**Kick-off: fusible busway plug-in unit, 600 A, three-pole**

Factory electricians need to tap 600 A from an overhead busway. We will make a fusible plug-in unit: a load-break switch and three fuses in one enclosure. Volume is 500 a year.

**Rating.** 600 V, 600 A continuous, 60 Hz, indoors, 40 °C, IP20. 200 kA at 480 V with current-limiting fuses. Between phases: 25.4 mm through air, 50.8 mm over surfaces. Open contact gap at least 25 mm.

**Must fit**
- Busway housing 400 mm wide, with edge flanges 16 mm wide and 12.5 mm deep. At an outlet, bars 6.35 mm thick at 60 mm pitch begin 20 mm behind the face. An interlock slot in the face ends 36 mm from the housing's edge.
- Class R 600 A fuses: 340 mm long, blades 50.8 x 6.35 mm.
- Two 500 kcmil cables a phase, through 3 inch conduit.
- Padlocks with 8 mm shackles.

**Size.** At most 1450 mm long, 850 mm wide and 350 mm out from the busway face. At most 75 kg without fuses. It is hoisted, then hangs from two rods, line end up.

**Use.** Switched by hook stick from the floor or by hand at the side, with no more than 300 N. Contact speed must not depend on the operator. The cover opens at least 90° for changing fuses.

**Safety**
- Earth connects before any phase.
- No fitting or removal while ON; no opening the cover while ON; no switching with it open.
- The handles must not reach OFF if the contacts have welded.
- Parts still live at OFF stay out of finger reach with the cover open.

We are a sheet-metal switchgear shop. Dedicated tools must be few and simple, and assembly is by hand on a bench.

The designer's answer:

**Fitting switch, fuses and cables into the envelope**

Each phase needs a stab on the bar, a switch, a 340 mm fuse and a cable lug, and cables this thick want about 300 mm to turn in. Fuses end to end take 1020 mm; with 290 mm of switch and the cable room that is 1610 mm, past the 1450 limit. Switch and fuses side by side, at three poles of 140 mm each, take 840 mm before any wall or mechanism, and the limit is 850. A switch stacked above the fuses adds about 118 mm of depth and breaks the 350.

So the three poles lie side by side, each in one line: lug, fuse, blade, jaw. The body is 1200 x 590 x 275 mm. Its back has a recess 42 mm deep, so the busway sits partly inside the box. The stabs come up under the fuses, and copper straps run beneath the switch to the jaws at the line end.

**Getting onto the bars**

The stabs should not have to find the bars alone. Two 4 mm flanges on the back straddle the housing with 0.5 mm play a side, and their flared ends lead the stab shrouds by 16 mm. Each stab is a pair of silvered copper fingers backed by stainless springs, because copper alone is too weak a spring to hold its grip. A sprung earth finger with a hardened steel point touches the housing 24 mm before home; the stabs grip at about 13 mm.

Four hooks slide behind the housing flanges. At 12 Nm an M10 bolt pulls about 12 / (0.2 x 0.010) = 6 kN. The hook is a lever with its heel 30 mm behind the bolt and its toe screw 31 mm in front, so about 3 kN reaches the flange. Cup-point screws in the toes cut through the paint, and bare steel pads face them, so the clamps also carry earth fault current.

**A contact speed the hand should not change**

A handle fixed to the blades fails the brief at once: a slow pull is a slow break. A spring thrown over dead centre cures that, but not if the spring's cam is keyed to the blades. The main spring (3.6 mm wire, 32 mm outside, about 6 N/mm) gives 500 N at dead centre, yet 5° past it the lever is only 9 mm, which is 4.6 Nm. The jaws alone resist with about 6 blades x 62 N x 0.2 x 0.12 m = 9 Nm, and the hinges add 1. Closing, the blades would meet the jaws barely past dead centre and stall there.

So I give the cam lost motion. It turns 116° and the blades only 34°. The cam's notch leaves the crossbar alone until 24° past dead centre, where the spring gives 445 N x 40 mm = 18 Nm. The drive arm's pin has 46° of play in the cam, so the cam can run ahead of the hand. Dead centre comes at 58° of the handle's 70°, the same both ways.

The crossbar is 25 mm square G10 laminate. It is square in the blades, so one cam turns all three poles, and it leaves at least 64 mm of insulation along its length between a blade and the earthed linkage. Its stops are the slot ends in the two 4 mm S355 side plates.

The side handle bolts through the hub to the drive arm. The hook-stick lever sits on the cover, so its drive must part when the cover opens: a crank pin drops into a window in a bail across the poles, and a spring holds the lever at OFF so the pin finds the window again.

**Copper**

Straps are 50 x 6 mm: 600 / 300 = 2 A/mm². Twin 4 mm blades straddle a 6 mm jaw, pressed on by disc springs. Near the tip they are 31 mm high, which makes 2.4 A/mm². Beside the crossbar window and the spring bolt only about 28 mm of height is left below the window, so up to 2.7 A/mm² for a few millimetres. The arc is drawn at the jaw's raised horn and driven into six notched steel plates.

**Locks**

- Off OFF, a tongue on the bail stands in a catch on the cover.
- With the cover open, a sprung slide rises over flats on the hub and locks it.
- At ON, a lever hooks into the busway's slot, so the unit can be neither fitted nor removed.
- If the blades weld, a finger on the drive arm meets the crossbar 6° short of OFF.

Jaws and straps stay live at OFF. A fibre liner, laminate barriers and polycarbonate sheets shut them in, with a 7.5 mm slit for each blade.

**Making 500 a year**

Enclosure, plates, levers and copper are laser cut and bent: 1.5 mm DC01 for the box, and a bend radius of 8 mm on 6 mm copper. That asks for reliefs at inside bends and no tooling. Moulds go only to the bases, stab base and arc-chute cheeks, in glass-filled polyester (BMC) with 1° draft, because ribs, pockets and posts come free there. Arc plates, at 9,000 a year, earn a blanking die. The liner and clear sheets use steel rules. Lugs and fuse clamps are sawn from extrusions; hubs, posts and the earth finger's point are turned. Fuses, fasteners, disc springs and cable clips are bought. Dedicated tools come to three moulds without side cores, one blanking die, three steel rules, two extrusion dies, a welding gauge and a clamp for the main spring: few and simple, as asked.

**Assembly**

The box is welded with its flanges set on a gauge, then coated. Rails, hooks, stabs and straps go in. The switch is built on the bench as a chassis between its side plates, with slotted ledges so that it enters the box 4 mm narrow. The wall screws draw the plates out, and then the ledge bolts are tightened. Straps are bolted to jaws, then come the shield, fuses, cable box and cover.

**Check against the brief**

- Length 1281 mm over lifting eyes and hinge screws, width 727 mm over cable box and hinges, 302 mm out from the busway face, against 1450, 850 and 350: met.
- Busway fit: 0.5 mm play a side on the housing, each bar gripped about 11 mm past its edge, and the lock lever's toe 12 mm behind the slot's end. A neck 15 mm wide would clear that end by only 0.6 mm, or 0.1 mm with the play taken up, so the lever's is 13 mm, which leaves 2.1 mm. The fit of the lock is to be tested on a duct; the rest is met.
- Mass: missed. It is 89 kg with fuses; less 3 x 2.1 kg, that is about 83 kg against 75. Steel walls and 4 mm chassis plates are the price of the stiffness. Cover, long walls and cable box must become 2 mm aluminium, riveted where they are now welded: 1.5 m² x 6.4 kg/m² = 9.6 kg less, or about 73 kg. Stiffness is to be tested, and the unit weighed with its rivet flanges, stronger spring and longer handles, which add a little. The earth lug and the cover's bond must then move from the rear wall to the steel back, and both walls be bolted to it on bare metal, as they earth the chassis and the conduits: no fault current may rely on rivets. The two eyes carry about 440 N each, but pull on a 1.5 mm end wall. Its strength isn't shown, and must be worked out and proof-loaded before release.
- Phase spacing: about 46 mm in air and over 70 mm along the bases, against 25.4 and 50.8: met.
- Open gap: 35 mm at the jaw's nearest corner, against 25: met with the handle home.
- 600 A continuous: to be tested. About 330 W over 2.4 m² at 7 W/m²K suggests 20 K of air rise, so 60 °C inside in a 40 °C room; the blade necks need watching, and the fuses' maker must confirm 600 A at that heat.
- 200 kA: to be tested.
- Hand force: I estimate 215 N at the side handle and 240 N at the lever's shorter arm, greased. To be measured.
- Contact speed: missed once the grease has dried, and before that if the hand holds back. With greased contacts it is set by the spring, estimated at 2.5 m/s, to be tested, but the cam runs free only to 58 + 46 = 104° of its 116°. Then it drags the handle along, and a resisting hand can stop the blades 12° short: hardly in the jaws, or only 17 mm out of them. Their travel must end within the pin's play. By my sums, opening stalls if contact friction reaches 0.3, so the contacts must be kept greased. Grease dries out: the main spring must be strong enough for dry contacts, and the handles longer to stay within 300 N. The friction of dry contacts has to be measured first, and spring, cam and handles worked out from it.
- Cover: opens 105°, met. Left loose, it could swing onto whoever changes fuses, so a thumb screw in the upper hinge leaf is turned into a hole in the bracket and holds it there. A push of 50 N at the cover's edge puts 50 x 614 / 30 = 1020 N on the M6 screw, about 57 MPa in shear. It must be set by hand each time the cover is opened.
- Earth first: to be tested. The finger lands before the stabs, but on a painted housing, which must be bared there. As that can be forgotten, the finger has a hardened steel point to scratch through the paint, to be tested on a painted duct: when the stabs grip, it presses with only 1.9 N/mm x (24 - 13) mm = 21 N. Pressed home, the finger tilts at its point by 1.5 x 24 / 173 = 0.21, or 12°, and its free end would stand about 3 mm into the saddle. It meets the saddle about 2 mm before home, and the hook bolts must force it from there, so that end must be cut 8 mm shorter.
- Interlocks: provided by the geometry above, to be proved on the first unit. A screwdriver through a slot in the cover can release the catch on purpose, even at ON, which the brief forbids: the buyer must be asked whether it may stay, or the slot be left out.
- Finger reach and IP20: the blade slits are 7.5 mm and the widest cover slot 11 mm; the whole unit is to be tried with the test finger.
- Fuses: clamped by one M10 bolt at each end; a pin refuses any fuse without the class R notch. Met.
- Cables: conduits met, the turn into the lugs to be tested. Each lug has two 22 mm ports. In a single 3 inch conduit, six cables, about 24 mm each over the insulation, would fill 6 x 24² / 85² = 48% of its bore, where 40% is the usual limit. So the 236 x 112 mm opening behind the plate takes two conduits, 124 mm apart, each with one cable per phase: 3 x 24² / 78² = 28% even in rigid steel conduit, whose bore is narrower. The nearer one ends about 100 mm from the lugs, a third of the room such cables want, so the turn into them is to be tried with cable. If it fails, the cable box must move to the end wall, about 300 mm from the lugs.
- Padlocks: holes of 10 mm or more at lever, latch and slide. Met.

One trade-off remains: the horn is part of the jaw, with no separate arcing tip, so a burnt horn means a new jaw.

**Too heavy, and too trusting of grease**

Three changes called for in the check are not yet in the model that follows: the aluminium walls with their new earthing, the stronger spring with its new cam and longer handles, and the shorter end of the earth finger. All three hold up its release.

design.py (build123d, millimetres) builds the pieces and their assembly, and ends with product, the parts list, where each made piece names the folder of its shop programs. Its other words: bodies: what moves as one, the first standing still; joins: how the copies of a body hold; joints: a tree, each at 0 in the pose drawn; after: joints that move first; holds_by: the pair that keeps a setting, or hand, or load; flexible: thin and springy; stops: copies that meet at the end of a range; loops: pins that close a linkage; followers: pushed along until they touch; springs: their two ends; order: each copy with the way it comes from, and how far; show: about six seconds of the product at work; stands: false if it is held, hung or bolted down; mounted: what a wall, door or bench holds; along: threaded on before the wire is fixed; pushed: stays until it is moved on; part_of: the larger machine; yearly: how many are made in a year; spec: the ratings, loads, sizes and flows of such a product; tools: tool points with their payload; harnesses: wires and cables with their ends, holds and runs, cut to length. Part 1 of 3:

FILE: design.py
"""Fusible busway plug-in unit, 600 A, 600 V, three poles, lying on its back and switched off."""
from math import asin, atan2, cos, degrees, hypot, radians, sin

from build123d import *


# Enclosure
LENGTH, WIDTH, HEIGHT, SHEET = 1200, 590, 275, 1.5
WALL_TOP, INSIDE = HEIGHT - SHEET, WIDTH / 2 - SHEET
COVER_L, COVER_W, RIM = 1230, 600, 17
SADDLE_X, SADDLE_L, SADDLE_Z = 15, 660, 42
SADDLE_ENDS = (SADDLE_X - SADDLE_L / 2, SADDLE_X + SADDLE_L / 2)
FLOOR = SADDLE_Z + SHEET
WALL_SCREWS = [(-224, 87), (-224, 186), (41, 87), (41, 186), (291, 67), (329, 249)]
SPARE_HOLES = [(-203, 186), (-181, 176), (-203, 88), (-181, 78)]
PLUG_AT = (493, 162)
FILLER_W, FILLER_STUDS = 70, [(0, 45), (0, 80)]
BOX_L, BOX_H, BOX_DEEP, BOX_LIP = 270, 202, 68, 20
BOX_AT = (-458, BOX_H / 2 + BOX_LIP)
BOX_SCREWS = [(i * 100, k * (BOX_H / 2 + 11)) for i in (-1, 1) for k in (-1, 1)]
PLATE, PLATE_PITCH, CONDUIT_WAY = (254, 148), (208, 130), (236, 112)  # the way in takes two 3 inch conduits, 124 apart
PLATE_SCREWS = [(i * PLATE_PITCH[0] / 2, k * PLATE_PITCH[1] / 2 + 6) for i in (-1, 1) for k in (-1, 1)]
PILOT, CLEAR_6, CLINCH_D = 5.5, 7, 8.7  # for 6.3 tapping screws in glass polyester, and for M6 clinch nuts
HINGE_Y, HINGE_Z, HINGE_T, HINGE_W, HINGE_FLOAT, COVER_SWING = 314, 237, 6, 38, 2, 105  # hinges on the far side
STAY_R, STAY_L = 30, 12  # a thumb screw in the upper hinge leaf; turned into the bracket, it holds the cover open
LIFT_Z, LIFT_Y, LIFT_OUT = 128, 130, 54  # eyes on the line end, which is uppermost in use
EARTH_AT, BOND_WALL, BOND_COVER = (-420, 110), (-350, 220), (-410, 215)  # earthing
BOND_D, CLIP_T, CLIP_AT = 6, 2, (-60, 14)  # a clip's stud, from the stud of its ring terminal
WINDOW = (BOX_L - 40, BOX_H - 40, 15)  # behind the cable box

# The busway crosses the saddle: a housing 400 wide with flanges 16 wide and 12.5 deep. At an outlet, bars 6.35 thick at 60
# begin 20 behind its face, and a slot for the interlock ends 36 from its edge
DUCT_W, DUCT_LIP, STAB_PITCH = 400, 12.5, 60
RAIL_L, RAIL_W, RAIL_T, RAIL_SCREWS = SADDLE_L - 6, 25, 12, (-275, 0, 275)
RAIL_Y = INSIDE - RAIL_W / 2
SEAT_PLAY, SEAT_DEEP, SEAT_FLARE, FLARE_L = 0.5, 60, 25, 16  # the locating flanges are welded, and the stabs set, on one gauge
HOOK_YS, HOOK_W, HOOK_T, HOOK_TOE, HOOK_BOLT, HOOK_HEEL, HOOK_BOND = (-225, 225), 40, 10, 14, 24, 54, (-7, 11)
HOOK_BOSS, SEAT_PAD = (20, 10, 16), (16, HOOK_W, RAIL_T)
FINGER_T, FINGER_AT, FINGER_RIVETS = 2, (-150, 100), [(0, 10), (0, 30)]
FINGER_BEND, FINGER_TIP, POINT_OUT, POINT_D, POINT_H = (-5, -FINGER_T / 2), (-190, -34), 176, 4, 3  # its steel point stands POINT_OUT beyond the bend
BRACE_L, BRACE_W, BRACE_T = 534, 20, 10

# Switch shaft and handles
AXIS_X, AXIS_Z, SWING = 226, 147, 70
HUB_D, HUB_FLATS, HUB_HOLE, HUB_PITCH, HUB_ANGLE, PLAY = 50, 42, 8.4, 26, -50, 0.3
HANDLE_Y, HANDLE_T, HANDLE_HUB, HANDLE_L, HANDLE_OFF = -299, 8, 74, 128, 30
LEVER_Y, LEVER_Z, LEVER_T, LEVER_HOLE, LEVER_HUB_D, LEVER_OFF = 22, 286, 4, 43, 54, 60
PADLOCK_Y, PADLOCK_Z, PADLOCK_W = 42, 320, 24
DOUBLER_T, DOUBLER_RIVETS = 3, [(220 + i * 233, k * 35) for i in (-1, 1) for k in (-1, 1)]
CRANK_T, CRANK_W, CRANK_TAIL, STIFFENER_T = 8, 32, 46, 4
CRANK_Z, CRANK_ANGLE = WALL_TOP - DOUBLER_T - 0.5, 90 - SWING / 2 - LEVER_OFF  # top of the crank, and its angle to the lever
PULL_WIRE, PULL_OD, PULL_COILS, PULL_FREE, PULL_FITTED, PULL_DROP = 1.2, 12, 40, 68, 105, 7  # the lever's spring
PEG_D, PEG_L, PEG_DEEP, PEG_NECK, PEG_HEAD = 4, 25, 13, 2.8, 2  # the pin that it hooks on
LATCH_X, LATCH_Z, LATCH_Y, LATCH_NOSE, LATCH_STOP, LATCH_ARM, LATCH_SWING = -39, 205, -279, 18, 40, 45, 8
DEFEAT_AT = (126, -254)

# Mechanism: angles are those at mid swing, but BAR_ANGLE is that at ON, from +x toward +z
# The hand turns the cam to dead centre, and the spring throws it on by HAND_PLAY without the hand.
# The cam meets the crossbar only 24 degrees past dead centre, where the spring gives 18 Nm against 10 Nm of contact friction.
CAM_SWING, BLADE_SWING = 116, 34
HAND_PLAY, STUCK = CAM_SWING - SWING, 6  # welded contacts hold the handles STUCK degrees short of OFF
FRAME_T, CAM_T, STRIP_T, PIN = 4, 5, 3, 12
FRAME_Y, CAM_Y, FAR_ARM_Y = INSIDE - FRAME_T, -242, 231  # outer faces of the cam and of the bail's far arm
ARM_Y = CAM_Y + 2 * CAM_T + PLAY  # inner face of the drive arm
CAM_R, CAM_BUSH, CAM_PIN_R, DRIVE_ANGLE = 80, (48, 40, 28), 36, 300
BAIL_R, BAIL_W, BAIL_BEND, TONGUE_W, TONGUE_Y = 103, 42, 7.5, 14, -253.5
BAR, BAR_CORNER, BAR_R, BAR_ANGLE, BAR_SLACK, CROSSBAR_L = 25, 1.5, 64, 28, 1.5, 2 * INSIDE - 1
THROW_R, ANCHOR_R, SPRING_Y = 66, 175, -260
MAIN_WIRE, MAIN_OD, MAIN_COILS, MAIN_FREE, GUIDE_T, GUIDE_HEAD, YOKE_DEEP = 3.6, 32, 12.5, 156, 4, 16, 20
CATCH_Y, CATCH_T, CATCH_X, CATCH_FOOT, CATCH_TOE = -249, 2, 252, 120, -59
CATCH_STUDS = [(CATCH_X + i * (CATCH_FOOT / 2 - 12), 34) for i in (-1, 1)]
LOCK_R, LOCK_ANGLE, HORN_W = 96, 243, 18
SLIDE_Y, SLIDE_W, SLIDE_LIFT, SLIDE_SPARE, SLIDE_SEAT, SHELF_Z = -269.5, 72, 18, 2, 68, 246
SLIDE_EYE = 1.5  # the keyhole's eye is this much longer than wide, as the slide's spring lifts the latched cover by 3
SMALL_WIRE, SMALL_OD, SMALL_COILS, SMALL_FREE, SMALL_FITTED = 1.1, 13, 10, 58, 24
COLLAR, SPIGOT_D, GROOVE_D, GROOVE_W, POST_TIP, PLUG_WELD = 20, 11.8, 9, 1.15, 2.5, 1.5

# Current path
POLE_PITCH, COPPER, COPPER_R, BAR_W = 140, 6, 8, 50
POLES = [i * POLE_PITCH + 15 for i in (-1, 0, 1)]  # planes of jaws and terminals
BARRIER_YS, BARRIER_T = [i * POLE_PITCH for i in (-1.5, -0.5, 0.5, 1.5)], 3
FOOT = COPPER / 2 + COPPER_R + BAR_W / 2  # from a pole's plane to the middle of its feet
DECK_Z, BASE_H, BASE_W, BASE_L, BASE_DECK, BASE_FLANGE, LINER_T = 105, 26, 70, 494, 10, 10, 1.5
LEDGE_Z, LEDGE_Y, BOLT_XS = DECK_Z - BASE_H - LINER_T, 232, (-14, 14)
FUSE_L, FUSE_D, FUSE_BLADE_L, FUSE_BLADE_W, FUSE_BLADE_T = 340, 76, 57, 50.8, 6.35  # UL 248-12 class R, 600 A 600 V
FUSE_MAX_L, FUSE_MAX_W = FUSE_L + 2.4, FUSE_BLADE_W + 0.9
FUSE_Z, PAD_W, CLAMP_Z, CLAMP_T, CLAMP_L = 185, 52, 150, 17, 54
DOWEL, DOWEL_L, REJECT_Z, NOTCH_W = 8, 12, 168, 13.5  # the rejection pin, and the notch of a class R blade
JAW_X, HINGE_PAD_X = AXIS_X + 137, 105
LOAD_X = HINGE_PAD_X - FUSE_L + FUSE_BLADE_L
BASE_XS = (LOAD_X, HINGE_PAD_X, JAW_X)
BLADE_T, BLADE_L, PRESS_AT, DISC_H = 4, 140, (54, -6), 0.6
BLADE_SLEEVE, SLEEVE_HOLE = (8, 5.3, COPPER + 2 * (BLADE_T + DISC_H)), 8.2  # bolted up tight, it is the pivot, and sets the disc springs to 140 N
BLADE_SPACER = (16, SLEEVE_HOLE, 5.5)  # thinner than the jaw, so that the disc springs press on the jaw; at OFF the blades close on it, but are drawn parallel
JAW_EDGE, JAW_END, JAW_LAND, JAW_BEVEL = ((103, 0), (143, 16)), 171, 2, 20
CHUTE_X, CHUTE_L, CHUTE_GAP, CHUTE_WALL, CHUTE_BOLTS = 156, 88, 32, 7, (-12, 8)
CHUTE_BOSS = CHUTE_WALL + (CHUTE_GAP - COPPER) / 2
ARC_ZS, ARC_T, ARC_L, ARC_W = range(24, 80, 10), 2, 76, 37.4
STRAP_Z, RISER_X, LAP_XS, LAP_END = 62, 418, (455, 495), 515  # lap: bar end 50
STABS = [(SADDLE_X + (i - 1) * STAB_PITCH, y - FOOT) for i, y in enumerate(POLES)]
STAB_T, STAB_GAP, STAB_SPRING_T, STAB_TOUCH, STAB_FLARE, STRAP_SCREW = 3, 5.6, 1.2, 64, 20, 48
STAB_ROOT, STAB_PRELOAD, SHROUD_Z = 6.5, 7, -17  # free, the springs lean STAB_PRELOAD degrees further toward the fingers than they sit
STAB_RIVETS = [(i * 23, k * 12) for i in (-1, 1) for k in (-1, 1)]
STAB_BASE, STAB_BASE_T, STAB_RIM = (256, 410), 5, 22
BRACE_XS, BRACE_YS = [i * (STAB_BASE[0] - BRACE_W) / 2 for i in (-1, 1)], [k * 130 for k in (-1.5, -0.5, 0.5, 1.5)]
STAB_SCREWS = [(x, y) for x in BRACE_XS for y in BRACE_YS]
LUG_X, LUG_W, LUG_TANG, LUG_H, LUG_BACK, LUG_BODY = LOAD_X - 62, 60, 12, 56, -54, 34
LUG_HOLE, LUG_PORT, LUG_PORT_Z, LUG_YS, LUG_SCREW_X = 13, 22, 25, (-15, 15), LUG_BACK + LUG_BODY / 2  # tang: lug M12
LUG_KEY, LUG_KEY_DEEP = DOWEL + 0.5, DOWEL_L - COPPER + 1
SHIELD_Z, SHIELD_T, SHIELD_XS, SHIELD_FRONT, SHIELD_SCREW, SHIELD_TABS = 238, 2, (365, 590), 312, (395, 268), (430, 550)
APRON_X, APRON_TABS, TAB_W = JAW_X - BASE_W / 2 - 0.5 - SHIELD_T, (-180, -100, 45, 185), 24
DRAFT = 1

UPRIGHT, BACKWARD, DOWNWARD = Rot(90, 0, 0), Rot(-90, 0, 0), Rot(180, 0, 0)  # a piece's z points to -y, +y, -z
UP = (Align.CENTER, Align.CENTER, Align.MIN)
DOWN = (Align.CENTER, Align.CENTER, Align.MAX)
FROM_EDGE = (Align.CENTER, Align.MIN)
CUT = Mode.SUBTRACT


def polar(r, angle):
    return r * cos(radians(angle)), r * sin(radians(angle))


def moved(points, by):
    return [(x + by[0], y + by[1]) for x, y in points]


ANCHOR, LOCK_AT = (-ANCHOR_R, 0), polar(LOCK_R, LOCK_ANGLE)
THROW, LOCK_PIN = polar(THROW_R, 180 + CAM_SWING / 2), polar(CAM_PIN_R, LOCK_ANGLE + SWING / 2)
GUIDE_L = hypot(THROW[0] + ANCHOR_R, THROW[1])
GUIDE_ANGLE = degrees(atan2(-THROW[1], -ANCHOR_R - THROW[0]))
LOCK_WAY = degrees(atan2(LOCK_PIN[1] - LOCK_AT[1], LOCK_PIN[0] - LOCK_AT[0]))
LOCK_SWING = 2 * (LOCK_ANGLE - 180 - LOCK_WAY)
HORN_ANGLE = LOCK_ANGLE + degrees(asin((HORN_W + COLLAR + PLAY) / 2 / LOCK_R)) + SWING / 2
STOP_AT = polar(LOCK_R, HORN_ANGLE + SWING / 2 + degrees(asin((HORN_W + COLLAR + PLAY) / 2 / LOCK_R)))
BAR_IN_ARM = (BAR_ANGLE - SWING / 2 + STUCK, BAR_ANGLE + BLADE_SWING + SWING / 2 + 2)
MAIN_FITTED = GUIDE_L - GUIDE_HEAD - YOKE_DEEP
HUB_SCREWS, HUB_HOLES, ARM_HOLES = ([polar(i * HUB_PITCH / 2, HUB_ANGLE + turn) for i in (-1, 1)] for turn in (0, HANDLE_OFF, HANDLE_OFF - SWING / 2))
PADLOCK_ROOT = Pos(AXIS_X, LEVER_Y) * Rot(0, 0, LEVER_OFF) * Pos(0, PADLOCK_Y + 1.5)
PEG = Pos(AXIS_X, LEVER_Y, CRANK_Z - CRANK_T / 2) * Rot(0, 0, LEVER_OFF + CRANK_ANGLE) * Pos(CRANK_TAIL - PEG_DEEP + PEG_L - PEG_HEAD, 0)
PULL = Pos((PEG * Pos(0, (PEG_NECK + PULL_WIRE + PLAY) / 2)).position) * Rot(0, 90 + PULL_DROP, 0)
PULL_ENDS = PULL.position, (PULL * Pos(0, 0, PULL_FITTED)).position
HUB_L, HUB_FLAT_L, JOURNAL_L = ARM_Y - CAM_T - HANDLE_Y, 40, CAM_BUSH[2] + 2 * PLAY
LEAF_X, HEEL = COVER_L / 2 - SHEET, Vector(-22, -(HINGE_W + PIN) / 2).rotate(Axis.Z, COVER_SWING)
STAY = Vector(-STAY_R, 0).rotate(Axis.Z, COVER_SWING)
FINGER_SLOPE = degrees(atan2(FINGER_BEND[1] - FINGER_TIP[1], FINGER_BEND[0] - FINGER_TIP[0]))
EARTH_POINT = Pos(FINGER_BEND[0], 0, FINGER_BEND[1]) * Rot(0, 180 - FINGER_SLOPE, 0) * Pos(POINT_OUT, 0, FINGER_T / 2)  # on the finger; z points off its face
BAR_OFF, FLARE = polar(BAR_R, BAR_ANGLE + BLADE_SWING), polar(FLARE_L, SEAT_FLARE - 90)
STAND = SEAT_DEEP - FLARE[1] + FRAME_T / 2 * sin(radians(SEAT_FLARE)) - SADDLE_Z  # heights are from the back, which the locating flanges hold off the floor
POSTS = {  # collar, journal and spigot lengths
    "Anchor post": (FRAME_Y + SPRING_Y - (MAIN_OD + PLAY) / 2, MAIN_OD + PLAY, FRAME_T),
    "Spring pin": (CAM_Y - SPRING_Y - (GUIDE_T + PLAY) / 2, GUIDE_T + PLAY, CAM_T),
    "Pivot post": (FRAME_Y - FAR_ARM_Y - PLAY / 2, CAM_T + PLAY, FRAME_T),
    "Latch post": (FRAME_Y + LATCH_Y - (STRIP_T + PLAY) / 2, STRIP_T + PLAY, FRAME_T),
}
PINS = {  # diameter, length, point
    "Heel pin": (PIN, LEAF_X - LENGTH / 2 - HINGE_FLOAT, 0.5),
    "Cam pin": (PIN, 2 * CAM_T, 0.5),
    "Stop pin": (COLLAR, INSIDE + ARM_Y + 1, 1),
    "Crank pin": (PIN, 47, 2),
}


# Sketch and sheet metal features

def outline(*corners, mode=Mode.ADD):
    """A closed outline; a third number rounds that corner."""
    with BuildSketch() as shape:
        Polygon(*[corner[:2] for corner in corners], align=None)
        for x, y, *radius in corners:
            if radius:
                fillet(shape.vertices().sort_by_distance((x, y, 0))[0], radius[0])
    add(shape.sketch, mode=mode)


def holes(d, points):
    with Locations(*points):
        Circle(d / 2, mode=CUT)


def slot(a, b, width, mode=CUT):
    SlotCenterPoint(((a[0] + b[0]) / 2, (a[1] + b[1]) / 2), b, width, mode=mode)


def window(at, length, width, radius=0.5):
    with Locations(at):
        RectangleRounded(length, width, radius, mode=CUT)


def arc_slot(r, start, end, width, mode=CUT):
    SlotArc(Edge.make_three_point_arc(polar(r, start), polar(r, (start + end) / 2), polar(r, end)), width, mode=mode)


def bar_slot(start, end, spare):
    """The crossbar swings clear in it, and meets its flat ends."""
    inner, outer = BAR_R - BAR / 2 - BAR_SLACK, hypot(BAR_R + BAR / 2, BAR / 2) + BAR_SLACK
    with BuildSketch() as shape:
        with BuildLine():
            arcs = []
            for r in (inner, outer):
                beyond = degrees(asin((BAR / 2 + spare) / r))
                arcs.append(ThreePointArc(polar(r, start - beyond), polar(r, (start + end) / 2), polar(r, end + beyond)))
            for at in (0, 1):
                Line(arcs[0] @ at, arcs[1] @ at)
        make_face()
        fillet(shape.vertices(), BAR_CORNER)
    add(shape.sketch, mode=CUT)


def edge(x, y, heading):
    """A place on the edge of a flat sheet; its y points off the sheet."""
    return Location((x, y, 0), heading - 90)


def fold(place, width, t, r, angle=90):
    """Bends the sheet at an edge, and gives the place where the leg begins."""
    centre = t + r if angle > 0 else -r
    with BuildSketch(place * Pos(0, 0, t / 2) * UPRIGHT) as section:
        Rectangle(width, t)
    revolve(section.sketch, Axis((0, 0, centre), (angle, 0, 0)).located(place), abs(angle))
    return place * Pos(0, 0, centre) * Rot(angle, 0, 0) * Pos(0, 0, -centre)


def leg(place, width, length, t, corner=0, hole=0):
    """A flat leg beyond a bend, with round corners and an eye if asked; gives the place of its far edge."""
    with BuildSketch(place) as face:
        Rectangle(width, length, align=FROM_EDGE)
        if corner:
            fillet(face.vertices().group_by(Axis.Y)[-1], corner)
        if hole:
            holes(hole, [(0, length - width / 2)])
    extrude(face.sketch, t)
    return place * Pos(0, length, 0)


def tab(place, width, t, r, angle=90):
    """A bend inside a sheet's outline, between two reliefs."""
    with BuildSketch(place) as room:
        with Locations((-width / 2 - t / 2, -t), (width / 2 + t / 2, -t)):
            Circle(t / 2)
            Rectangle(t, t, align=FROM_EDGE)
        Rectangle(width + 2 * t, 20 * t, align=FROM_EDGE)
    extrude(room.sketch, t, mode=CUT)
    return fold(place, width, t, r, angle)


def bent(points, t, r, width):
    """A strip, bent along a centre line in the XZ plane."""
    with BuildSketch(Plane.XZ) as section:
        with BuildLine():
            FilletPolyline(*points, radius=r + t / 2)
        trace(line_width=t)
    extrude(section.sketch, width / 2, dir=(0, 1, 0), both=True)


def drill(d, points, top, depth):
    with Locations(*[(x, y, top) for x, y in points]):
        Cylinder(d / 2, depth, align=DOWN, mode=CUT)


def blind_hole(place, d, depth):
    with Locations(place):
        Cylinder(d / 2, depth, align=DOWN, mode=CUT)
    with Locations(place * Pos(0, 0, -depth)):
        Cone(0, d / 2, 0.3 * d, align=DOWN, mode=CUT)


def core(d, points, bottom, depth):
    """Moulded holes, which widen upward."""
    with Locations(*[(x, y, bottom) for x, y in points]):
        Cone(d / 2, d / 2 + depth * sin(radians(DRAFT)), depth, align=UP, mode=CUT)


# Enclosure

def wall_outline():
    (left, right), end = SADDLE_ENDS, LENGTH / 2
    outline((-end, WALL_TOP), (-end, 0, 2 * SHEET), (left, 0, 2 * SHEET), (left, SADDLE_Z, SHEET), (right, SADDLE_Z, SHEET),
            (right, 0, 2 * SHEET), (end, 0, 2 * SHEET), (end, WALL_TOP))
    holes(9, WALL_SCREWS)


def make_front_wall():
    with BuildPart() as wall:
        with BuildSketch():
            wall_outline()
            slot((AXIS_X, AXIS_Z), (AXIS_X, HEIGHT), FILLER_W + 2)  # the switch drops in with its handle on
            window(BOX_AT, *WINDOW)
            holes(CLINCH_D, moved(BOX_SCREWS, BOX_AT))
            holes(5.5, SPARE_HOLES)
            holes(16, [PLUG_AT])
        extrude(amount=SHEET)
    return wall.part


def make_rear_wall():
    with BuildPart() as wall:
        with BuildSketch():
            wall_outline()
            holes(13.5, [EARTH_AT])
        extrude(amount=SHEET)
    return wall.part


def make_back():
    """Back, saddle and both end walls in one strip."""
    end, low, high = (LENGTH - SHEET) / 2, SHEET / 2, SADDLE_Z + SHEET / 2
    left, right = SADDLE_ENDS[0] - low, SADDLE_ENDS[1] + low
    with BuildPart() as back:
        bent([(-end, WALL_TOP), (-end, low), (left, low), (left, high), (right, high), (right, low), (end, low), (end, WALL_TOP)], SHEET, SHEET, 2 * INSIDE)
        with BuildSketch(Plane.XY.offset(SADDLE_Z)):  # openings
            with Locations(STABS[1]):  # one window for all phases, so that no steel rings a single one
                RectangleRounded(STAB_BASE[0] - 2 * STAB_RIM, STAB_BASE[1] - 2 * STAB_RIM, 10)
            with Locations((AXIS_X + LOCK_AT[0] - 14, CAM_T / 2 - FAR_ARM_Y)):
                RectangleRounded(50, 11, 2)
            for d, points in ((CLEAR_6, moved(STAB_SCREWS, STABS[1])), (5.2, moved(FINGER_RIVETS, FINGER_AT)),
                              (CLEAR_6, [(SADDLE_X + x, k * RAIL_Y) for x in RAIL_SCREWS for k in (-1, 1)])):
                with Locations(*points):
                    Circle(d / 2)
        extrude(amount=SHEET, mode=CUT)
    return back.part


def pan_side(place, width, deep, angle):  # open reliefs at the corners
    """A side of a pan: a relieved bend, and a leg that closes up to its neighbours."""
    return leg(fold(place, width - 6 * SHEET, SHEET, SHEET, angle), width - 2.2 * SHEET, deep, SHEET)


def pan_floor(length, width):
    Rectangle(length - 4 * SHEET, width - 4 * SHEET)


def cover_slots():
    window((LATCH_X + LATCH_NOSE + 7, LATCH_Y - 2), 40, 11)
    window(DEFEAT_AT, 5, 20, 2)


def make_cover():
    with BuildPart() as cover:
        with BuildSketch():
            pan_floor(COVER_L, COVER_W)
            holes(LEVER_HOLE + 1, [(AXIS_X, LEVER_Y)])
            holes(4.2, DOUBLER_RIVETS)
            with Locations(PADLOCK_ROOT):
                window((0, 3), PADLOCK_W + 2, 9)
            cover_slots()
        extrude(amount=SHEET)
        for heading, half, width in ((0, COVER_L, COVER_W), (90, COVER_W, COVER_L), (180, COVER_L, COVER_W), (270, COVER_W, COVER_L)):
            pan_side(edge(*polar(half / 2 - 2 * SHEET, heading), heading), width, RIM - 2 * SHEET, -90)
    return cover.part


def make_cable_box():
    with BuildPart() as box:
        with BuildSketch():
            pan_floor(BOX_L, BOX_H)
            window((0, 6), *CONDUIT_WAY, 10)
            holes(CLINCH_D, PLATE_SCREWS)
        extrude(amount=SHEET)
        for heading in (0, 180):
            pan_side(edge(*polar(BOX_L / 2 - 2 * SHEET, heading), heading), BOX_H, BOX_DEEP - 2 * SHEET, -90)
        for heading in (90, 270):
            rim = pan_side(edge(*polar(BOX_H / 2 - 2 * SHEET, heading), heading), BOX_L, BOX_DEEP - 4 * SHEET, -90)
            leg(fold(rim, BOX_L - 2.2 * SHEET, SHEET, SHEET), BOX_L - 2.2 * SHEET, BOX_LIP - SHEET, SHEET, corner=3)
        drill(CLEAR_6, BOX_SCREWS, 0, BOX_DEEP)
    return box.part


def make_box_plate():
    with BuildPart() as plate:
        with BuildSketch():
            with Locations((0, 6)):
                RectangleRounded(*PLATE, 3)
            holes(CLEAR_6, PLATE_SCREWS)
        extrude(amount=SHEET)
    return plate.part


def make_filler_plate():
    with BuildPart() as plate:
        with BuildSketch():
            Circle(FILLER_W / 2)
            Rectangle(FILLER_W, WALL_TOP - AXIS_Z - 0.5, align=FROM_EDGE)
            holes(HUB_D + 2, [(0, 0)])
        extrude(amount=SHEET)
    return plate.part


def make_hinge_bracket():
    """Lies flat on an end wall. A nut, at 15 Nm, draws the shoulder of the hinge screw against it."""
    with BuildPart() as bracket:
        with BuildSketch():
            slot((-70, 0), (0, 0), HINGE_W, Mode.ADD)
            holes(10.2, [(0, 0)])
            holes(8, [(-STAY_R, 0)])
        extrude(amount=HINGE_T)
    return bracket.part


def make_hinge_leaf():
    """Welded along the cover's end rim, it floats on the shoulder of its screw; the pin in its heel meets the bracket when the cover is past upright."""
    rim, top = COVER_W / 2 - HINGE_Y - 4, HEIGHT - HINGE_Z - 2 * SHEET
    with BuildPart() as leaf:
        with BuildSketch():
            outline((rim - 96, top), (rim - 96, top - 14), (-6, -12), (6, 12), (-8, top - 16), (rim, top - 16), (rim, top))
            slot((0, 0), (HEEL.X, HEEL.Y), 28, Mode.ADD)
            slot((0, 0), (STAY.X, STAY.Y), 24, Mode.ADD)
            holes(PIN + PLAY, [(0, 0)])
            holes(PIN + 0.2, [HEEL])
            holes(6, [STAY])
        extrude(amount=HINGE_T)
    return leaf.part


def make_lifting_eye():
    """A rib across the end wall, over the centre of mass. Its two eyes take a hoist's hooks, and then the clevises of hanger rods."""
    with BuildPart() as eye:
        with BuildSketch():
            side = [(0, 270), (8, 270, 4), (20, LIFT_Y + 40, 10), (LIFT_OUT, LIFT_Y + 20, 15), (LIFT_OUT, LIFT_Y - 20, 15), (20, LIFT_Y - 40, 10)]
            outline(*[(x, -y, *rest) for x, y, *rest in side], *reversed(side))
            holes(24, [(LIFT_OUT - 24, k * LIFT_Y) for k in (-1, 1)])
        extrude(amount=HINGE_T)
    return eye.part


# Seat on the busway

def make_seat_rail():
    with BuildPart() as rail:
        Box(RAIL_L, RAIL_W, RAIL_T, align=DOWN)
        drill(PILOT, [(x, 0) for x in RAIL_SCREWS], 0, RAIL_T)
    return rail.part


def make_locating_flange():
    """Its long leg centres the duct before the shrouds enter the outlet, and guides the hooks in notches; its short leg bears the heels of the hooks.
    A hole behind each boss clears the tap and the tip of the hook's bolt."""
    x, z, lip = SEAT_PLAY + FRAME_T / 2, -FRAME_T / 2, -RAIL_T - DUCT_LIP
    with BuildPart() as flange:
        bent([(HOOK_HEEL, lip), (HOOK_HEEL, z), (x, z), (x, -SEAT_DEEP), (x + FLARE[0], FLARE[1] - SEAT_DEEP)], FRAME_T, FRAME_T, BRACE_L)
        with BuildSketch(Plane.YZ):
            inner, outer, low = HOOK_YS[1] - HOOK_W / 2 - 1, HOOK_YS[1] + HOOK_W / 2 + 1, -2 * SEAT_DEEP
            outline((inner, low), (inner, lip + 2, 1), (outer, lip + 2, 1), (outer, lip - HOOK_T), (BRACE_L, lip - HOOK_T), (BRACE_L, low))
            mirror(about=Plane.YZ)
        extrude(amount=HOOK_BOLT, mode=CUT)
        drill(11, [(HOOK_BOLT, y) for y in HOOK_YS], 0, FRAME_T)
    return flange.part


def make_seat_pad():
    """A hook clamps the duct's flange against it; its face is left bare, and earths the box."""
    with BuildPart() as pad:
        Box(*SEAT_PAD, align=DOWN)
    return pad.part


def make_duct_hook():
    """Slides in behind the duct's flange. It stands clear of its boss, so that the bolt, at 12 Nm, draws the unit home and presses the toe on with 3 kN.
    A cup point screw in the toe then cuts through the duct's paint."""
    with BuildPart() as hook:
        with BuildSketch():
            outline(*[(x, k * HOOK_W / 2, 3) for x, k in ((-HOOK_TOE, -1), (HOOK_HEEL + 6, -1), (HOOK_HEEL + 6, 1), (-HOOK_TOE, 1))])
            slot((HOOK_BOLT - HOOK_TOE - SEAT_PLAY, 0), (HOOK_BOLT, 0), 11)
            holes(6, [HOOK_BOND])
        extrude(amount=-HOOK_T)
    return hook.part


def make_saddle_brace():
    """Takes the screws of the stab base, and stiffens the saddle against the push of plugging in."""
    with BuildPart() as brace:
        Box(BRACE_W, BRACE_L, BRACE_T, align=DOWN)
        drill(6, [(0, y + STABS[1][1]) for y in BRACE_YS], 0, BRACE_T)
    return brace.part


def make_earth_finger():
    """Drawn free. Its point meets the duct's housing before the stabs meet the bars, and it is then bent back by 24; fault current goes through the hooks."""
    with BuildPart() as finger:
        bent([(42, -FINGER_T / 2), FINGER_BEND, FINGER_TIP, (-208, -28)], FINGER_T, 2 * FINGER_T, 40)
        drill(5.2, [(y, x) for x, y in FINGER_RIVETS], 0, FINGER_T)
        with Locations(EARTH_POINT):
            Cylinder(POINT_D / 2 - 0.02, 3 * FINGER_T, mode=CUT)  # a press fit
    return finger.part


def make_earth_point():
    """Hardened, and pressed into the earth finger, to scratch through the duct's paint."""
    with BuildPart() as point:
        Cylinder(POINT_D / 2, FINGER_T, align=DOWN)
        Cone(3, 0.2, POINT_H, align=UP)
    return point.part


def make_stab_base():
    """A plate with a slotted shroud for each stab, and posts for the straps."""
    stabs, deep, post = moved(STABS, (-STABS[1][0], -STABS[1][1])), FLOOR + STAB_BASE_T - SHROUD_Z, STRAP_Z - FLOOR - STAB_BASE_T
    posts = [(x + i * STRAP_SCREW, y) for x, y in stabs for i in (-1, 1)]
    with BuildPart() as base:
        with BuildSketch():
            RectangleRounded(*STAB_BASE, 8)
        extrude(amount=-STAB_BASE_T, taper=DRAFT)
        with BuildSketch():
            with Locations(*stabs):
                RectangleRounded(42, 68, 7)
        extrude(amount=-deep, taper=DRAFT)
        with BuildSketch(Plane.XY.offset(-deep)):
            with Locations(*stabs):
                RectangleRounded(32, 58, 2.5)
        extrude(amount=deep, taper=DRAFT, mode=CUT)
        with BuildSketch(Plane.XY.offset(-deep)):
            with Locations(*stabs):
                Rectangle(12, 80)
        extrude(amount=32, taper=DRAFT, mode=CUT)
        with BuildSketch():
            with Locations(*posts):
                Circle(8)
        extrude(amount=post, taper=DRAFT)
        drill(PILOT, posts, post, post)
        drill(CLEAR_6, STAB_SCREWS, 0, STAB_BASE_T)
    return base.part


def make_stab_finger():
    """Touches the bar along one line, 12 past its edge. It is long enough to follow a bar that is 1 off centre."""
    x, z = (STAB_GAP + STAB_T) / 2, -STAB_TOUCH
    with BuildPart() as finger:
        bent([(35, -STAB_T / 2), (STAB_ROOT, -STAB_T / 2), (x, z), *moved([polar(14, STAB_FLARE - 90)], (x, z))], STAB_T, STAB_T, BAR_W)
        drill(6.2, STAB_RIVETS[2:], 0, STAB_T)
    return finger.part


def make_stab_spring():
    """Backs a finger just above its flare, and gives 90 of the 115 N with which it presses on the bar."""
    back, z = (STAB_GAP + STAB_SPRING_T) / 2 + STAB_T, -STAB_T - STAB_SPRING_T / 2
    with BuildPart() as spring:
        bent([(35, z), (back + 4.5, z), (back, 2.5 - STAB_TOUCH), (back + 4, -6 - STAB_TOUCH)], STAB_SPRING_T, 4 * STAB_SPRING_T, BAR_W - 6)
        drill(6.2, STAB_RIVETS[2:], 0, 2 * STAB_T)
    return spring.part


def make_line_strap(pole):
    """From a stab, under the switch, and up to the foot of the jaw."""
    x, low, high = STABS[pole][0], COPPER / 2, DECK_Z - STRAP_Z - COPPER / 2
    with BuildPart() as strap:
        bent([(-STRAP_SCREW - 12, low), (RISER_X - x, low), (RISER_X - x, high), (LAP_END - x, high)], COPPER, COPPER_R, BAR_W)
        drill(6.2, STAB_RIVETS, COPPER, COPPER)
        drill(CLEAR_6, [(-STRAP_SCREW, 0), (STRAP_SCREW, 0)], COPPER, COPPER)
        drill(13.5, [(lap - x, 0) for lap in LAP_XS], high + low, COPPER)
    return strap.part


# Chassis

def side_plate(angle):
    """What both side plates have. The ends of the curved slot stop the crossbar, and so blades and cam; the tabs fold inward.
    The ledges are slotted: the chassis goes in 4 narrow and stands on its feet, the wall screws draw the plates out, and then the ledge bolts are tightened."""
    with BuildSketch() as face:
        outline((-245, 70, 6), (-130, 70), (-120, FLOOR, 6), (-90, FLOOR, 6), (-80, 70), (150, 70), (160, FLOOR, 6), (305, FLOOR, 6), (315, 70),
                (435, 70, 6), (435, SHIELD_Z, 6), (350, SHIELD_Z), (345, 262, 6),
                (310, 262, 6), (300, SHELF_Z), (-120, SHELF_Z, 6), (-120, 125, 15), (-165, 125, 15), (-165, 202, 6), (-245, 202, 6))
        holes(10.5, WALL_SCREWS)
        with Locations((AXIS_X, AXIS_Z)):
            bar_slot(BAR_ANGLE, BAR_ANGLE + BLADE_SWING, 0.1)
    extrude(face.sketch, FRAME_T)
    for x in BASE_XS:
        ledge = tab(edge(x, LEDGE_Z + FRAME_T, 270), 52, FRAME_T, FRAME_T, angle)
        leg(ledge, 52, FRAME_Y - FRAME_T - LEDGE_Y + 13, FRAME_T, corner=4)
        with BuildSketch(ledge) as slots:
            with Locations(*[(bolt, FRAME_Y - FRAME_T - LEDGE_Y - 0.5) for bolt in BOLT_XS]):
                SlotCenterToCenter(3, 9, rotation=90)
        extrude(slots.sketch, FRAME_T, mode=CUT)
    shelf = tab(edge(SHIELD_SCREW[0], SHIELD_Z - 2 * FRAME_T, 90), 40, FRAME_T, FRAME_T, angle)
    leg(shelf, 40, FRAME_Y - FRAME_T - SHIELD_SCREW[1] + 20, FRAME_T, corner=4, hole=4)


def make_mechanism_plate():
    axis, root = (AXIS_X, AXIS_Z), FRAME_Y - FRAME_T
    with BuildPart() as plate:
        side_plate(-90)
        drill(HUB_D, [axis], FRAME_T, FRAME_T)
        drill(PIN, moved([ANCHOR, LOCK_AT], axis) + [(LATCH_X, LATCH_Z), (LATCH_X, LATCH_Z - LATCH_STOP)], FRAME_T, FRAME_T)
        drill(COLLAR + 0.2, moved([STOP_AT], axis), FRAME_T, FRAME_T)
        drill(8.5, moved(FILLER_STUDS, axis), FRAME_T, FRAME_T)
        leg(tab(edge(LATCH_X - LATCH_ARM, SHELF_Z - FRAME_T, 90), 26, FRAME_T, FRAME_T, -90), 26, 20, FRAME_T, corner=4)
        for z, heading, width, guide in ((SHELF_Z - FRAME_T, 90, SLIDE_W + 16, SLIDE_W), (SLIDE_SEAT + FRAME_T, 270, 26, 9)):  # guides of the interlock slide
            place = tab(edge(AXIS_X, z, heading), width, FRAME_T, FRAME_T, -90)
            leg(place, width, root + SLIDE_Y + 9, FRAME_T, corner=4)
            with Locations(place * Pos(0, root + SLIDE_Y, 0)):
                Box(guide + 0.6, FRAME_T, FRAME_T, align=UP, mode=CUT)
    return plate.part


def make_side_plate():
    with BuildPart() as plate:
        side_plate(90)
        with BuildSketch():
            for x, length in ((-28, 90), (125, 120)):
                with Locations((x, 165)):
                    RectangleRounded(length, 110, 20)
        extrude(amount=FRAME_T, mode=CUT)
        drill(PIN, [(AXIS_X, AXIS_Z)], FRAME_T, FRAME_T)
    return plate.part


def make_post(name):
    """A collar, a journal with a groove for an E-clip, and a spigot that is welded into its plate."""
    collar, journal, spigot = POSTS[name]
    with BuildPart() as post:
        Cylinder(COLLAR / 2, collar, align=UP)
        Cylinder((PIN - PLAY) / 2, collar + journal + GROOVE_W + POST_TIP, align=UP)
        chamfer(post.edges().group_by(Axis.Z)[-1], 0.5)
        with BuildSketch(Plane.XY.offset(collar + journal)):
            Circle(PIN / 2)
            Circle(GROOVE_D / 2, mode=CUT)
        extrude(amount=GROOVE_W, mode=CUT)
        Cylinder(SPIGOT_D / 2, spigot, align=DOWN)
    return post.part


def make_pin(name):
    d, length, point = PINS[name]
    with BuildPart() as pin:
        Cylinder(d / 2, length, align=UP)
        chamfer(pin.edges().group_by(Axis.Z)[-1], point)
    return pin.part


def make_ring(d, bore, length):
    with BuildPart() as ring:
        Cylinder(d / 2, length, align=UP)
        drill(bore, [(0, 0)], length, length)
    return ring.part


def ledge_holes():
    return [(x, k * LEDGE_Y) for x in BOLT_XS for k in (-1, 1)]


def make_base():
    """Carries one row of contacts; its nuts lie deep in pockets, and ribs hold the barriers."""
    wall, body = 7, 2 * BARRIER_YS[-1] + 24
    with BuildPart() as base:
        with BuildSketch():
            RectangleRounded(BASE_W, BASE_L, 5)
        extrude(amount=BASE_FLANGE, taper=DRAFT)
        with BuildSketch(Plane.XY.offset(BASE_FLANGE)):
            RectangleRounded(BASE_W - 1, body, 4)
        extrude(amount=BASE_H - BASE_FLANGE, taper=DRAFT)
        with BuildSketch():
            with GridLocations(0, POLE_PITCH + 2, 1, 3):
                RectangleRounded(BASE_W - 2 * wall, POLE_PITCH - wall, 4)
        extrude(amount=BASE_H - BASE_DECK, taper=DRAFT, mode=CUT)
        with BuildSketch(Plane.XY.offset(BASE_H)):
            with Locations(*[(0, y + k * (BARRIER_T / 2 + 2.8)) for y in BARRIER_YS for k in (-1, 1)]):
                RectangleRounded(BASE_W - 8, 5, 2)
        extrude(amount=10, taper=DRAFT)
        core(9, ledge_holes(), 0, BASE_FLANGE)
        core(9, [(x, y - FOOT) for x in BOLT_XS for y in POLES], BASE_H - BASE_DECK, BASE_DECK)
    return base.part


def apron_windows(ys):
    for y in ys:
        window((APRON_X + SHIELD_T / 2, y), SHIELD_T + 1, TAB_W + 0.6)


def make_base_liner():
    """Lies under all three bases, and keeps hands off the straps, which stay live."""
    with BuildPart() as liner:
        with BuildSketch():
            with Locations(((LOAD_X + JAW_X) / 2, 0)):
                Rectangle(JAW_X - LOAD_X, 2 * BARRIER_YS[-1] + 10)
            with Locations(*[(x, 0) for x in BASE_XS]):
                RectangleRounded(BASE_W, BASE_L, 5)
                holes(10, ledge_holes())
            apron_windows(APRON_TABS[1:3])
        extrude(amount=LINER_T)
    return liner.part


def make_barrier():
    """Hooks under the load base; its skirt shuts in the joints of the straps, and its tabs stand in the line shield."""
    hook, dip, skirt, end = LOAD_X - BASE_W / 2 - 0.5, AXIS_Z + 66, JAW_X + BASE_W / 2 + 23, SHIELD_XS[1]
    with BuildPart() as barrier:
        with BuildSketch():
            outline((-320, 62, 8), (hook + 15, 62, 4), (hook + 15, LEDGE_Z - 0.3, 2), (hook, LEDGE_Z - 0.3), (hook, DECK_Z),
                    (skirt, DECK_Z, 4), (skirt, 12, 8), (end, 12, 8), (end, SHIELD_Z, 8), (AXIS_X + 90, SHIELD_Z, 8), (AXIS_X + 85, AXIS_Z + 6, 15),
                    (AXIS_X + 40, AXIS_Z + 6, 15), (AXIS_X - 5, dip, 8), (AXIS_X - 85, dip, 8), (AXIS_X - 105, SHIELD_Z, 8), (-320, SHIELD_Z, 8))
            holes(7, [(hook + 2, LEDGE_Z + 1.7), (hook + 2, DECK_Z - 2)])
            for x in SHIELD_TABS:
                left, right = x - TAB_W / 2, x + TAB_W / 2
                outline((left, SHIELD_Z), (right, SHIELD_Z), (right, SHIELD_Z + 8, 3), (left, SHIELD_Z + 8, 3))
                holes(7, [(left - 3.5, SHIELD_Z), (right + 3.5, SHIELD_Z)])
        extrude(amount=BARRIER_T)
    return barrier.part


def make_line_shield():
    start, end = SHIELD_XS
    with BuildPart() as shield:
        with BuildSketch():
            with Locations(((start + end) / 2, 0)):
                RectangleRounded(end - start, 2 * FRAME_Y - 6, 6)
            with Locations((start, 0)):
                RectangleRounded(2 * (start - SHIELD_FRONT), 2 * BARRIER_YS[-1] + 10, 6)
            holes(5.5, [(SHIELD_SCREW[0], k * SHIELD_SCREW[1]) for k in (-1, 1)])
            for x in SHIELD_TABS:
                for y in BARRIER_YS:
                    window((x, y), TAB_W + 0.6, BARRIER_T + 0.6)
            apron_windows(APRON_TABS)
        extrude(amount=SHIELD_T)
    return shield.part


def make_shield_apron():
    """Stands between the fuses and the live jaws, from liner to line shield. Each blade has a slit of its own, too narrow for a finger."""
    half, low = BARRIER_YS[-1] + 12, LEDGE_Z + LINER_T
    with BuildPart() as apron:
        with BuildSketch():
            outline((-half, low, 3), (half, low, 3), (half, SHIELD_Z, 3), (-half, SHIELD_Z, 3))
            with Locations(*[(y, SHIELD_Z) for y in APRON_TABS], *[(y, low) for y in APRON_TABS[1:3]]):
                RectangleRounded(TAB_W, 14, 3)
            for y in BARRIER_YS:
                window((y, SHIELD_Z), BARRIER_T + 0.6, 2 * (SHIELD_Z - DECK_Z + PLAY))
            for y in POLES:
                for k in (-1, 1):
                    window((y + k * (COPPER + BLADE_T + 0.5) / 2, AXIS_Z + 27), BLADE_T + 3.5, 118, 2)
        extrude(amount=SHIELD_T)
    return apron.part


# Poles: each terminal stands on a foot that is bolted to a base

def terminal_foot(x, width, ends, more=()):
    """Folds the foot below an upright whose origin is at the height of the shaft."""
    place = fold(edge(x, DECK_Z - AXIS_Z + COPPER + COPPER_R, 270), width, COPPER, COPPER_R)
    with BuildSketch(place) as foot:
        outline((-ends[0], 0), (-ends[1], 0), (-ends[1], BAR_W, 3), (-ends[0], BAR_W, 3))
        holes(9, [(bolt, BAR_W / 2) for bolt in BOLT_XS])
        for d, along in more:
            holes(d, [(-along, BAR_W / 2)])
    extrude(foot.sketch, COPPER)


def fuse_pad():
    low, top = DECK_Z - AXIS_Z + COPPER + COPPER_R, FUSE_Z - AXIS_Z + 27
    outline((-PAD_W / 2, low), (PAD_W / 2, low), (PAD_W / 2, top, 4), (-PAD_W / 2, top, 4))


def make_hinge_terminal():
    hinge = (AXIS_X - HINGE_PAD_X, 0)
    with BuildPart() as terminal:
        with BuildSketch():
            fuse_pad()
            slot((PAD_W / 2, 0), hinge, 48, Mode.ADD)
            holes(SLEEVE_HOLE, [hinge])
            holes(11, [(0, CLAMP_Z - AXIS_Z)])
        extrude(amount=COPPER)
        terminal_foot(0, PAD_W, (-PAD_W / 2, PAD_W / 2))
    return terminal.part


def make_load_terminal():
    """A pin in its pad refuses a fuse without the class R notch; another in its foot keeps the lug from turning."""
    lug = LUG_X - LOAD_X
    with BuildPart() as terminal:
        with BuildSketch():
            fuse_pad()
            holes(11, [(0, CLAMP_Z - AXIS_Z)])
            holes(DOWEL, [(0, REJECT_Z - AXIS_Z)])
        extrude(amount=COPPER)
        terminal_foot(0, PAD_W, (lug + LUG_BACK, PAD_W / 2), [(13.5, lug), (DOWEL, lug + LUG_SCREW_X)])
    return terminal.part


def make_jaw_blank():
    (toe, horn), low = JAW_EDGE, DECK_Z - AXIS_Z + COPPER + COPPER_R
    with BuildPart() as jaw:
        with BuildSketch():
            outline((toe[0], low), (JAW_END, low), (JAW_END, horn[1], 3), horn, toe)
            holes(6.6, [(CHUTE_X, z) for z in CHUTE_BOLTS])
        extrude(amount=COPPER)
        terminal_foot(JAW_X - AXIS_X, JAW_END - toe[0], (toe[0] + AXIS_X - JAW_X, LAP_END - JAW_X), [(13.5, x - JAW_X) for x in LAP_XS])
    return jaw.part


def make_jaw():
    toe, horn = (Vector(*point) for point in JAW_EDGE)
    with BuildPart() as jaw:
        add(make_jaw_blank())
        with BuildSketch(Plane(toe + (0, 0, COPPER / 2), x_dir=(0, 0, 1), z_dir=horn - toe)):
            run, rise = polar(7, JAW_BEVEL)
            for k in (-1, 1):
                outline((k * JAW_LAND / 2, 0), (k * (JAW_LAND / 2 + rise), run), (k * COPPER, 0))
        extrude(amount=70, both=True, mode=CUT)
    return jaw.part


def make_blade():
    with BuildPart() as blade:
        with BuildSketch():
            outline((-21, -22, 20), (BLADE_L, -22, 3), (BLADE_L, 2, 5), (100, 9, 20), (75, 20), (-21, 20, 20))
            with Locations(Rot(0, 0, BAR_ANGLE) * Pos(BAR_R, 0)):
                RectangleRounded(BAR + 15, BAR + 15, 9)
                RectangleRounded(BAR + PLAY, BAR + PLAY, BAR_CORNER, mode=CUT)
            holes(SLEEVE_HOLE, [(0, 0), PRESS_AT])
        extrude(amount=BLADE_T)
    return blade.part


def make_crossbar():
    """Runs from wall to wall. It is square in the blades, so that the cam turns all poles together from one end."""
    with BuildPart() as bar:
        with BuildSketch():
            RectangleRounded(BAR, BAR, BAR_CORNER)
        extrude(amount=CROSSBAR_L / 2, both=True)
    return bar.part


def make_chute_cheek():
    """Two of these clamp the jaw, and hold the arc plates in their grooves."""
    bosses = [(0, z) for z in CHUTE_BOLTS]
    with BuildPart() as cheek:
        with BuildSketch():
            outline((-30, -28, 5), (30, -28, 5), (CHUTE_L / 2, 10, 5), (CHUTE_L / 2, 84, 5), (-CHUTE_L / 2, 84, 5), (-CHUTE_L / 2, 10, 5))
        extrude(amount=CHUTE_WALL, taper=DRAFT)
        with BuildSketch(Plane.XY.offset(CHUTE_WALL)):
            with Locations(*bosses):
                Circle(9.5)
        extrude(amount=CHUTE_BOSS - CHUTE_WALL, taper=DRAFT)
        with BuildSketch(Plane.XY.offset(CHUTE_WALL)):
            with Locations(*[(0, z + ARC_T / 2) for z in ARC_ZS]):
                Rectangle(ARC_L + 0.5, ARC_T + 0.4)
        extrude(amount=-3, taper=DRAFT, mode=CUT)
        core(6.6, bosses, 0, CHUTE_BOSS)
    return cheek.part


ARC_OUTLINE = [(-ARC_L / 2, -ARC_W / 2, 1), (ARC_L / 2, -ARC_W / 2, 1), (ARC_L / 2, ARC_W / 2, 1), (-ARC_L / 2, ARC_W / 2, 1),
               (-ARC_L / 2, 11, 1), (-12, 11, 3), (4, 0, 2), (-12, -11, 3), (-ARC_L / 2, -11, 1)]


def make_arc_plate():
    with BuildPart() as plate:
        with BuildSketch():
            outline(*ARC_OUTLINE)
        extrude(amount=ARC_T)
    return plate.part


CLAMP_STEP, CLAMP_LIP = FUSE_Z - CLAMP_Z - FUSE_MAX_W / 2, FUSE_Z - CLAMP_Z + FUSE_MAX_W / 2 + PLAY
CLAMP_SECTION = [(0, -28), (CLAMP_T, -28), (CLAMP_T, 10), (14, 67), (6, 67), (3.5, CLAMP_LIP), (FUSE_BLADE_T, CLAMP_LIP), (FUSE_BLADE_T, CLAMP_STEP), (2, CLAMP_STEP), (2, -10), (0, -10)]


def make_fuse_clamp():
    """Stands on its heel; its bolt squeezes the fuse's blade against the terminal, and its lip keeps the fuse in under a fault."""
    with BuildPart() as clamp:
        with BuildSketch(Plane.YZ):
            outline(*CLAMP_SECTION)
        extrude(amount=CLAMP_L / 2, both=True)
        with Locations(BACKWARD):
            Cylinder(5, CLAMP_T, align=UP, mode=CUT)
    return clamp.part


LUG_SECTION = [(LUG_BACK, 0), (18, 0), (18, LUG_TANG), (LUG_BACK + LUG_BODY, LUG_TANG), (LUG_BACK + LUG_BODY, LUG_H), (LUG_BACK, LUG_H)]


def make_lug():
    """Two ports for cables to 500 kcmil."""
    with BuildPart() as lug:
        with BuildSketch(Plane.XZ):
            outline(*LUG_SECTION)
        extrude(amount=LUG_W / 2, both=True)
        with BuildSketch(Plane.YZ):
            with Locations(*[(y, LUG_PORT_Z) for y in LUG_YS]):
                Circle(LUG_PORT / 2)
        extrude(amount=LUG_BACK, mode=CUT)
        drill(20, [(LUG_SCREW_X, y) for y in LUG_YS], LUG_H, LUG_H - LUG_PORT_Z)
        drill(LUG_HOLE, [(0, 0)], LUG_TANG, LUG_TANG)
        blind_hole(Pos(LUG_SCREW_X, 0) * DOWNWARD, LUG_KEY, LUG_KEY_DEEP)
    return lug.part


# Mechanism

def make_cam():
    """Turns loose on the hub. The drive arm's pin has free play in its slot, and the crossbar in its notch."""
    with BuildPart() as cam:
        with BuildSketch():
            Circle(BAR_R + BAR / 2)
            slot((0, 0), (-THROW_R, 0), 2 * (CAM_R - THROW_R), Mode.ADD)
            bar_slot(BAR_ANGLE + BLADE_SWING - CAM_SWING / 2, BAR_ANGLE + CAM_SWING / 2, 0.15)
            arc_slot(CAM_PIN_R, DRIVE_ANGLE - HAND_PLAY / 2, DRIVE_ANGLE + HAND_PLAY / 2, PIN + PLAY)
            holes(CAM_BUSH[0] + 0.2, [(0, 0)])
            holes(PIN, [(-THROW_R, 0)])
        extrude(amount=CAM_T)
    return cam.part


def make_drive_arm():
    """Bolted to the hub. Its horn stops the handles at two posts; its short finger meets the crossbar if the blades stay in."""
    top, r = BAIL_R + 11, BAR_R + BAR / 2
    with BuildPart() as arm:
        with BuildSketch():
            Circle(BAR_R - BAR / 2 - BAR_SLACK)
            outline((-40, 0), (-66, 58, 20), (-36, top, 15), (BAIL_W / 2 + 6, top, 6), (BAIL_W / 2 + 6, 86, 6), (0, 70), (0, 0))
            outline((0, 0), (*polar(r, BAR_IN_ARM[0] - 24), 5), polar(r, BAR_IN_ARM[0] - 5))
            with Locations(Rot(0, 0, HORN_ANGLE) * Pos((LOCK_R + 3) / 2, 0)):
                RectangleRounded(LOCK_R + 3, HORN_W, 3)
            bar_slot(*BAR_IN_ARM, 0)
            window(((TONGUE_W - BAIL_W) / 2, BAIL_R), TONGUE_W + PLAY, CAM_T + PLAY, 0.2)
            holes(HUB_HOLE, ARM_HOLES)
            holes(PIN + 0.2, [polar(CAM_PIN_R, angle) for angle in (DRIVE_ANGLE, LOCK_ANGLE)])
        extrude(amount=CAM_T)
    return arm.part


def make_bail():
    """Crosses the poles, and takes the cover lever's crank pin in a window. Its tongue passes through the drive arm into the cover's catch."""
    root, begin = BAIL_R - CAM_T / 2 - BAIL_BEND, FAR_ARM_Y - CAM_T - BAIL_BEND
    with BuildPart() as bail:
        with BuildSketch():
            Circle(18)
            outline((0, 0), (0, 70), (BAIL_W / 2, 80), (BAIL_W / 2, root), (-BAIL_W / 2, root), (-56, 66, 20), (-16, -6))
            bar_slot(*BAR_IN_ARM, 0)
            holes(PIN, [(0, 0)])
        extrude(amount=CAM_T)
        web = fold(edge(0, root, 90), BAIL_W, CAM_T, BAIL_BEND)
        end = leg(web, BAIL_W, begin - ARM_Y, CAM_T)
        leg(end * Pos((TONGUE_W - BAIL_W) / 2, 0), TONGUE_W, ARM_Y - TONGUE_Y, CAM_T, corner=1)
        with BuildSketch(web):
            with Locations((0, begin - LEVER_Y + BAIL_R - 9)):
                RectangleRounded(20, 44, 3)
        extrude(amount=CAM_T, mode=CUT)
    return bail.part


def make_drive_hub():
    """Runs in the mechanism plate and carries the cam; the interlock slide rises over its flats."""
    with BuildPart() as hub:
        Cylinder((CAM_BUSH[1] - PLAY) / 2, JOURNAL_L, align=UP)  # journal
        with Locations((0, 0, JOURNAL_L)):
            Cylinder((HUB_D - PLAY) / 2, HUB_L - JOURNAL_L, align=UP)
        with GridLocations(HUB_FLATS + 10, 0, 2, 1):  # flats
            Box(10, HUB_D, HUB_FLAT_L, align=UP, mode=CUT)
        drill(HUB_HOLE, HUB_HOLES, HUB_L, HUB_L)
    return hub.part


def make_side_handle():
    with BuildPart() as handle:
        with BuildSketch() as face:
            Circle(HANDLE_HUB / 2)
            outline((0, -17), (HANDLE_L, -8, 6), (HANDLE_L, 8, 6), (0, 17))
            fillet(face.vertices().filter_by_position(Axis.X, 25, HANDLE_HUB / 2 - 1), 20)
            holes(HUB_HOLE, HUB_SCREWS)
        extrude(amount=HANDLE_T)
    return handle.part

def make_spring_guide():
    with BuildPart() as guide:
        with BuildSketch():
            end = GUIDE_L + 14
            outline((-15, -15, 12), (GUIDE_HEAD, -15), (GUIDE_HEAD, -11), (end, -11, 5), (end, 11, 5), (GUIDE_HEAD, 11), (GUIDE_HEAD, 15), (-15, 15, 12))
            holes(PIN, [(0, 0)])
            slot((ANCHOR_R - THROW_R - 2, 0), (GUIDE_L + 2, 0), PIN)
        extrude(amount=GUIDE_T / 2, both=True)
    return guide.part
